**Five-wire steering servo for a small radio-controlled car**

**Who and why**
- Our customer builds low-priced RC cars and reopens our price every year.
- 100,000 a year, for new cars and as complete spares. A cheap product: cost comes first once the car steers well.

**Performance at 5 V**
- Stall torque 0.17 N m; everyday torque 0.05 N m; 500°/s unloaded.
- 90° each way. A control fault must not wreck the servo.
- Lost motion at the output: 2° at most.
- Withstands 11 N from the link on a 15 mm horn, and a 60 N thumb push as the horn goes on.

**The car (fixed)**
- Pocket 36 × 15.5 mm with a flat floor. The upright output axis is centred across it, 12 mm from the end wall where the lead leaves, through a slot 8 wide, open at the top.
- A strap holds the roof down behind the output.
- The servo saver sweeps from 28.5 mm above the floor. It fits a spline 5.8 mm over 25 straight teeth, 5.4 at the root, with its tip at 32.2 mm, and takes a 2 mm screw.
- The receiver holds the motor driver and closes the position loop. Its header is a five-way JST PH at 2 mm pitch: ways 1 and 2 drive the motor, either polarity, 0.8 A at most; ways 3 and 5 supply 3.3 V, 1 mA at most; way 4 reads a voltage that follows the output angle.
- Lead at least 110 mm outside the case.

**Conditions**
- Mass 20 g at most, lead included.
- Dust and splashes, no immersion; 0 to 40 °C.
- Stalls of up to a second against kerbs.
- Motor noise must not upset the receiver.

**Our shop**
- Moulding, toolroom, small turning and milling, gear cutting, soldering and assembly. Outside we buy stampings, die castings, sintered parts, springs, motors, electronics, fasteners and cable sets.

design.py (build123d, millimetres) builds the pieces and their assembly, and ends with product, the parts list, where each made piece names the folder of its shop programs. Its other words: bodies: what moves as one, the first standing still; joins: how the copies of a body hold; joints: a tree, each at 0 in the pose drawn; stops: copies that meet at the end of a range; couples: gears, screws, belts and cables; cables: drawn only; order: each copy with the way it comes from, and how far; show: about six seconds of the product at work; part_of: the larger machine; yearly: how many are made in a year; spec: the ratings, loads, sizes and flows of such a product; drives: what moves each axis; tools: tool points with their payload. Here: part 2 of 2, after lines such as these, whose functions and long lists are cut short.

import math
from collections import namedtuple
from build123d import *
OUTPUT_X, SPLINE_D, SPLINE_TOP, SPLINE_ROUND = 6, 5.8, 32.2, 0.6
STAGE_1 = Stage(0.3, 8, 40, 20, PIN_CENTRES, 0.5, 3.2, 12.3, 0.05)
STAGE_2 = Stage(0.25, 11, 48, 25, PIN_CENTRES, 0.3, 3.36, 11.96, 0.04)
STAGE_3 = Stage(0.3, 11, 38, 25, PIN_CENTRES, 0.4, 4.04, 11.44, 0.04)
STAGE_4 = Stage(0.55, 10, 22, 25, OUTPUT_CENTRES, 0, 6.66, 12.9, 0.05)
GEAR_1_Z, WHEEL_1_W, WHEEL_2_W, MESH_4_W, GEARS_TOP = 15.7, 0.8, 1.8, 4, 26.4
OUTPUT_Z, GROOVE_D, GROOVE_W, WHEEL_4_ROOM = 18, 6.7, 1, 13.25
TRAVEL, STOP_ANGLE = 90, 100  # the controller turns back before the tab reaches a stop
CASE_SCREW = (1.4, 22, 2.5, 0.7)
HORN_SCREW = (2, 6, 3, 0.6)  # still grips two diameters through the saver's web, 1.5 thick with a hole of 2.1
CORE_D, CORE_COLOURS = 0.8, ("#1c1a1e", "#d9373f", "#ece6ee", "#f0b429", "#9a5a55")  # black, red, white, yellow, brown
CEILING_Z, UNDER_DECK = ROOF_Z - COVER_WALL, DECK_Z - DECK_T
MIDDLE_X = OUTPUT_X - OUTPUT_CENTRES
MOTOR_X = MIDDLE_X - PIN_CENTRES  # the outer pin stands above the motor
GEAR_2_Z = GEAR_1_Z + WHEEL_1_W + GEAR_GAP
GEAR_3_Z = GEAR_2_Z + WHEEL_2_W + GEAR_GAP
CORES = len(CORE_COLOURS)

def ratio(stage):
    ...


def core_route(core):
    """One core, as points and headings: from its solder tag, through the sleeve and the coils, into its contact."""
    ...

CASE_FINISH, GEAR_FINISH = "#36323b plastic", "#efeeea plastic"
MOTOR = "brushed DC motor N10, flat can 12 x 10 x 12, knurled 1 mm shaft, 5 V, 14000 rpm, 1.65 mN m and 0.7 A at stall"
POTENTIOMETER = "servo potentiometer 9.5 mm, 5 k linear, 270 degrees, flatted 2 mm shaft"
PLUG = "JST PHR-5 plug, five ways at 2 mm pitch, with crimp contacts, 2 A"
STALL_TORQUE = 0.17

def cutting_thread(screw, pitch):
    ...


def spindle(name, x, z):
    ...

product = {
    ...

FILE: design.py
    "pieces": {
        "Middle case": {"folder": "middle_case", "material": "PA6-GF30", "finish": CASE_FINISH},
        "Top cover": {"folder": "top_cover", "material": "PA6-GF30", "finish": CASE_FINISH},
        "Bottom cover": {"folder": "bottom_cover", "material": "PA6-GF30", "finish": CASE_FINISH},
        "Motor pinion": {"folder": "motor_pinion", "material": "brass C360", "finish": "brass"},
        # Teeth, pins and journals run in grease, which isn't drawn
        "First gear": {"folder": "first_gear", "material": "PA6", "finish": GEAR_FINISH},
        "Second gear": {"folder": "second_gear", "material": "acetal (POM)", "finish": GEAR_FINISH},
        "Third gear": {"folder": "third_gear", "material": "PA6-GF30", "finish": GEAR_FINISH},
        "Output gear": {"folder": "output_gear", "material": "acetal (POM)", "finish": GEAR_FINISH},
        "Cable sleeve": {"folder": "cable_sleeve", "material": "TPE", "finish": "black rubber"},  # 85 Shore A
        "Motor": {"bought": MOTOR, "material": "steel", "finish": "zinc steel", "grams": 4.1},
        "Motor shaft": {"bought": MOTOR, "material": "steel", "finish": "steel", "grams": 0.1},
        "Capacitor": {"bought": "ceramic disc capacitor 100 nF 50 V", "material": "ceramic", "finish": "#d08a2c plastic", "grams": 0.1},
        "Potentiometer": {"bought": POTENTIOMETER, "material": "plastic", "finish": "black plastic", "grams": 0.8},
        "Potentiometer shaft": {"bought": POTENTIOMETER, "material": "brass", "finish": "brass", "grams": 0.4},
        "Plug housing": {"bought": PLUG, "material": "nylon", "finish": "#f4f1fa plastic", "grams": 0.16},
        "Plug contact": {"bought": PLUG, "material": "phosphor bronze", "finish": "tin", "grams": 0.04},
        "Middle pin": {"bought": "hardened ground steel pin 1 x 14", "material": "steel", "finish": "steel", "grams": 0.09},
        "Outer pin": {"bought": "hardened ground steel pin 1 x 9.5", "material": "steel", "finish": "steel", "grams": 0.06},
        "Case screw": {"bought": "thread-forming pan head screw 1.4 x 22, cross recess", "material": "steel", "finish": "blackened steel", "grams": 0.27, "threads": cutting_thread(CASE_SCREW, 0.45)},
        "Horn screw": {"bought": "thread-forming pan head screw 2 x 6, low 3 mm head, cross recess", "material": "steel", "finish": "zinc steel", "grams": 0.15, "threads": cutting_thread(HORN_SCREW, 0.6)},
    },
    "bodies": {
        "case": ["Middle case-1"],
        "output": ["Output gear-1", "Horn screw-1", "Potentiometer shaft-1"],
        "third gear": ["Third gear-1"],
        "second gear": ["Second gear-1"],
        "first gear": ["First gear-1"],
        "rotor": ["Motor shaft-1", "Motor pinion-1"],
    },
    "joins": [
        ["Motor pinion-1", "Motor shaft-1", "press"],
        ["Middle pin-1", "Middle case-1", "press"],
        ["Outer pin-1", "Middle case-1", "press"],
        ["Middle pin-1", "Top cover-1", "press"],
        ["Outer pin-1", "Top cover-1", "press"],
        ["Motor-1", "Middle case-1", "press"],  # between crush ribs, as are the next two
        ["Potentiometer shaft-1", "Output gear-1", "press"],
        ["Potentiometer-1", "Middle case-1", "press"],
        ["Potentiometer-1", "Middle case-1", "snap"],
        ["Capacitor-1", "Motor-1", "solder"],
    ],
    "joints": [
        {**spindle("output", OUTPUT_X, OUTPUT_Z), "range": [-TRAVEL, TRAVEL]},
        spindle("third gear", MIDDLE_X, GEAR_3_Z),
        spindle("second gear", MOTOR_X, GEAR_2_Z),
        spindle("first gear", MIDDLE_X, GEAR_1_Z),
        spindle("rotor", MOTOR_X, UNDER_DECK),
    ],
    "stops": [{"joint": "output", "at": end, "between": ["Output gear-1", "Top cover-1"]} for end in (-STOP_ANGLE, STOP_ANGLE)],
    "couples": [
        {"follows": "third gear", "drive": "output", "ratio": -ratio(STAGE_4), "between": ["Third gear-1", "Output gear-1"]},
        {"follows": "second gear", "drive": "third gear", "ratio": -ratio(STAGE_3), "between": ["Second gear-1", "Third gear-1"]},
        {"follows": "first gear", "drive": "second gear", "ratio": -ratio(STAGE_2), "between": ["First gear-1", "Second gear-1"]},
        {"follows": "rotor", "drive": "first gear", "ratio": -ratio(STAGE_1), "between": ["Motor pinion-1", "First gear-1"]},
    ],
    "drives": [{"joint": "output", "by": ["Motor-1", "Motor shaft-1"], "rated": 0.05, "peak": STALL_TORQUE, "speed": 500, "brake": False}],
    "tools": [{"on": "Output gear-1", "at": [OUTPUT_X, 0, SPLINE_TOP], "payload_kg": 0.01}],  # servo saver and link; the steering load is under "loads"
    # The car's receiver holds the H-bridge and closes the loop; the servo has no board, brake or stop button.
    # Motor rail: 5 V of either polarity from the H-bridge, 0.7 A at stall, by plug ways 1 and 2 on the black and red cores
    #   (30 AWG) to the motor's two tags, which the 100 nF capacitor bridges.
    # Sensor rail: 3.3 V, 0.7 mA from the receiver, by ways 3 and 5 on the white and brown cores to the ends of the track;
    #   the wiper returns on the yellow core and way 4 to the receiver's analogue input.
    "cables": [{"d": CORE_D, "finish": f"{colour} plastic", "through": [["case", list(point), list(heading)] for point, heading in core_route(core)]}
               for core, colour in enumerate(CORE_COLOURS)],
    "order": [
        {"put": ["Middle case-1"]},
        {"put": ["Potentiometer-1", "Potentiometer shaft-1"], "from": [0, 0, -1], "travel": 28},
        {"group": "motor", "steps": [
            {"put": ["Motor-1", "Motor shaft-1"]},
            {"put": ["Motor pinion-1"], "from": [0, 0, 1], "travel": 4},
            {"put": ["Capacitor-1"], "from": [0, 0, -1], "travel": 4},
        ]},
        {"put": ["@motor"], "from": [0, 0, -1], "travel": 20},
        {"put": ["First gear-1"], "path": [[0.45, 0, 0], [0, 0, 14]]},
        {"put": ["Middle pin-1", "Outer pin-1"], "from": [0, 0, 1], "travel": 16},
        {"put": ["Second gear-1"], "from": [0, 0, 1], "travel": 12},
        {"put": ["Output gear-1"], "from": [0, 0, 1], "travel": 10},
        {"put": ["Third gear-1"], "from": [0, 0, 1], "travel": 15},
        {"put": ["Top cover-1"], "from": [0, 0, 1], "travel": 20},
        # Sleeve and plug come as one lead, already on the ribbon, whose cores are soldered here
        {"put": ["Cable sleeve-1"], "from": [0, 0, -1], "travel": 6},
        {"put": ["Plug housing-1", *(f"Plug contact-{core + 1}" for core in range(CORES))], "from": [0, 0, 1], "travel": 10},
        {"put": ["Bottom cover-1"], "from": [0, 0, -1], "travel": 6},
        {"put": [f"Case screw-{n}" for n in (1, 2, 3, 4)], "from": [0, 0, -1], "travel": 25},
        {"put": ["Horn screw-1"], "from": [0, 0, 1], "travel": 6},
    ],
    "show": [
        {"move": {"output": 45}, "seconds": 0.8},
        {"move": {"output": -45}, "seconds": 1.2},
        {"move": {"output": 88}, "seconds": 1.4},
        {"move": {"output": -88}, "seconds": 1.8},
        {"move": {"output": 0}, "seconds": 0.8},
    ],
    "spec": {
        "grams": 18,
        "volts": 5,
        "watts": 3.5,
        "loads": [
            {"joint": "output", "newton_metres": STALL_TORQUE},
            {"on": "Output gear-1", "newtons": 11, "way": [0, 1, 0], "at": [OUTPUT_X, 0, SPLINE_TOP - 2]},  # the link, on a 15 mm horn at stall
            {"on": "Output gear-1", "newtons": 60, "way": [0, 0, -1], "at": [OUTPUT_X, 0, SPLINE_TOP]},  # a thumb pushes the horn on
        ],
    },
}
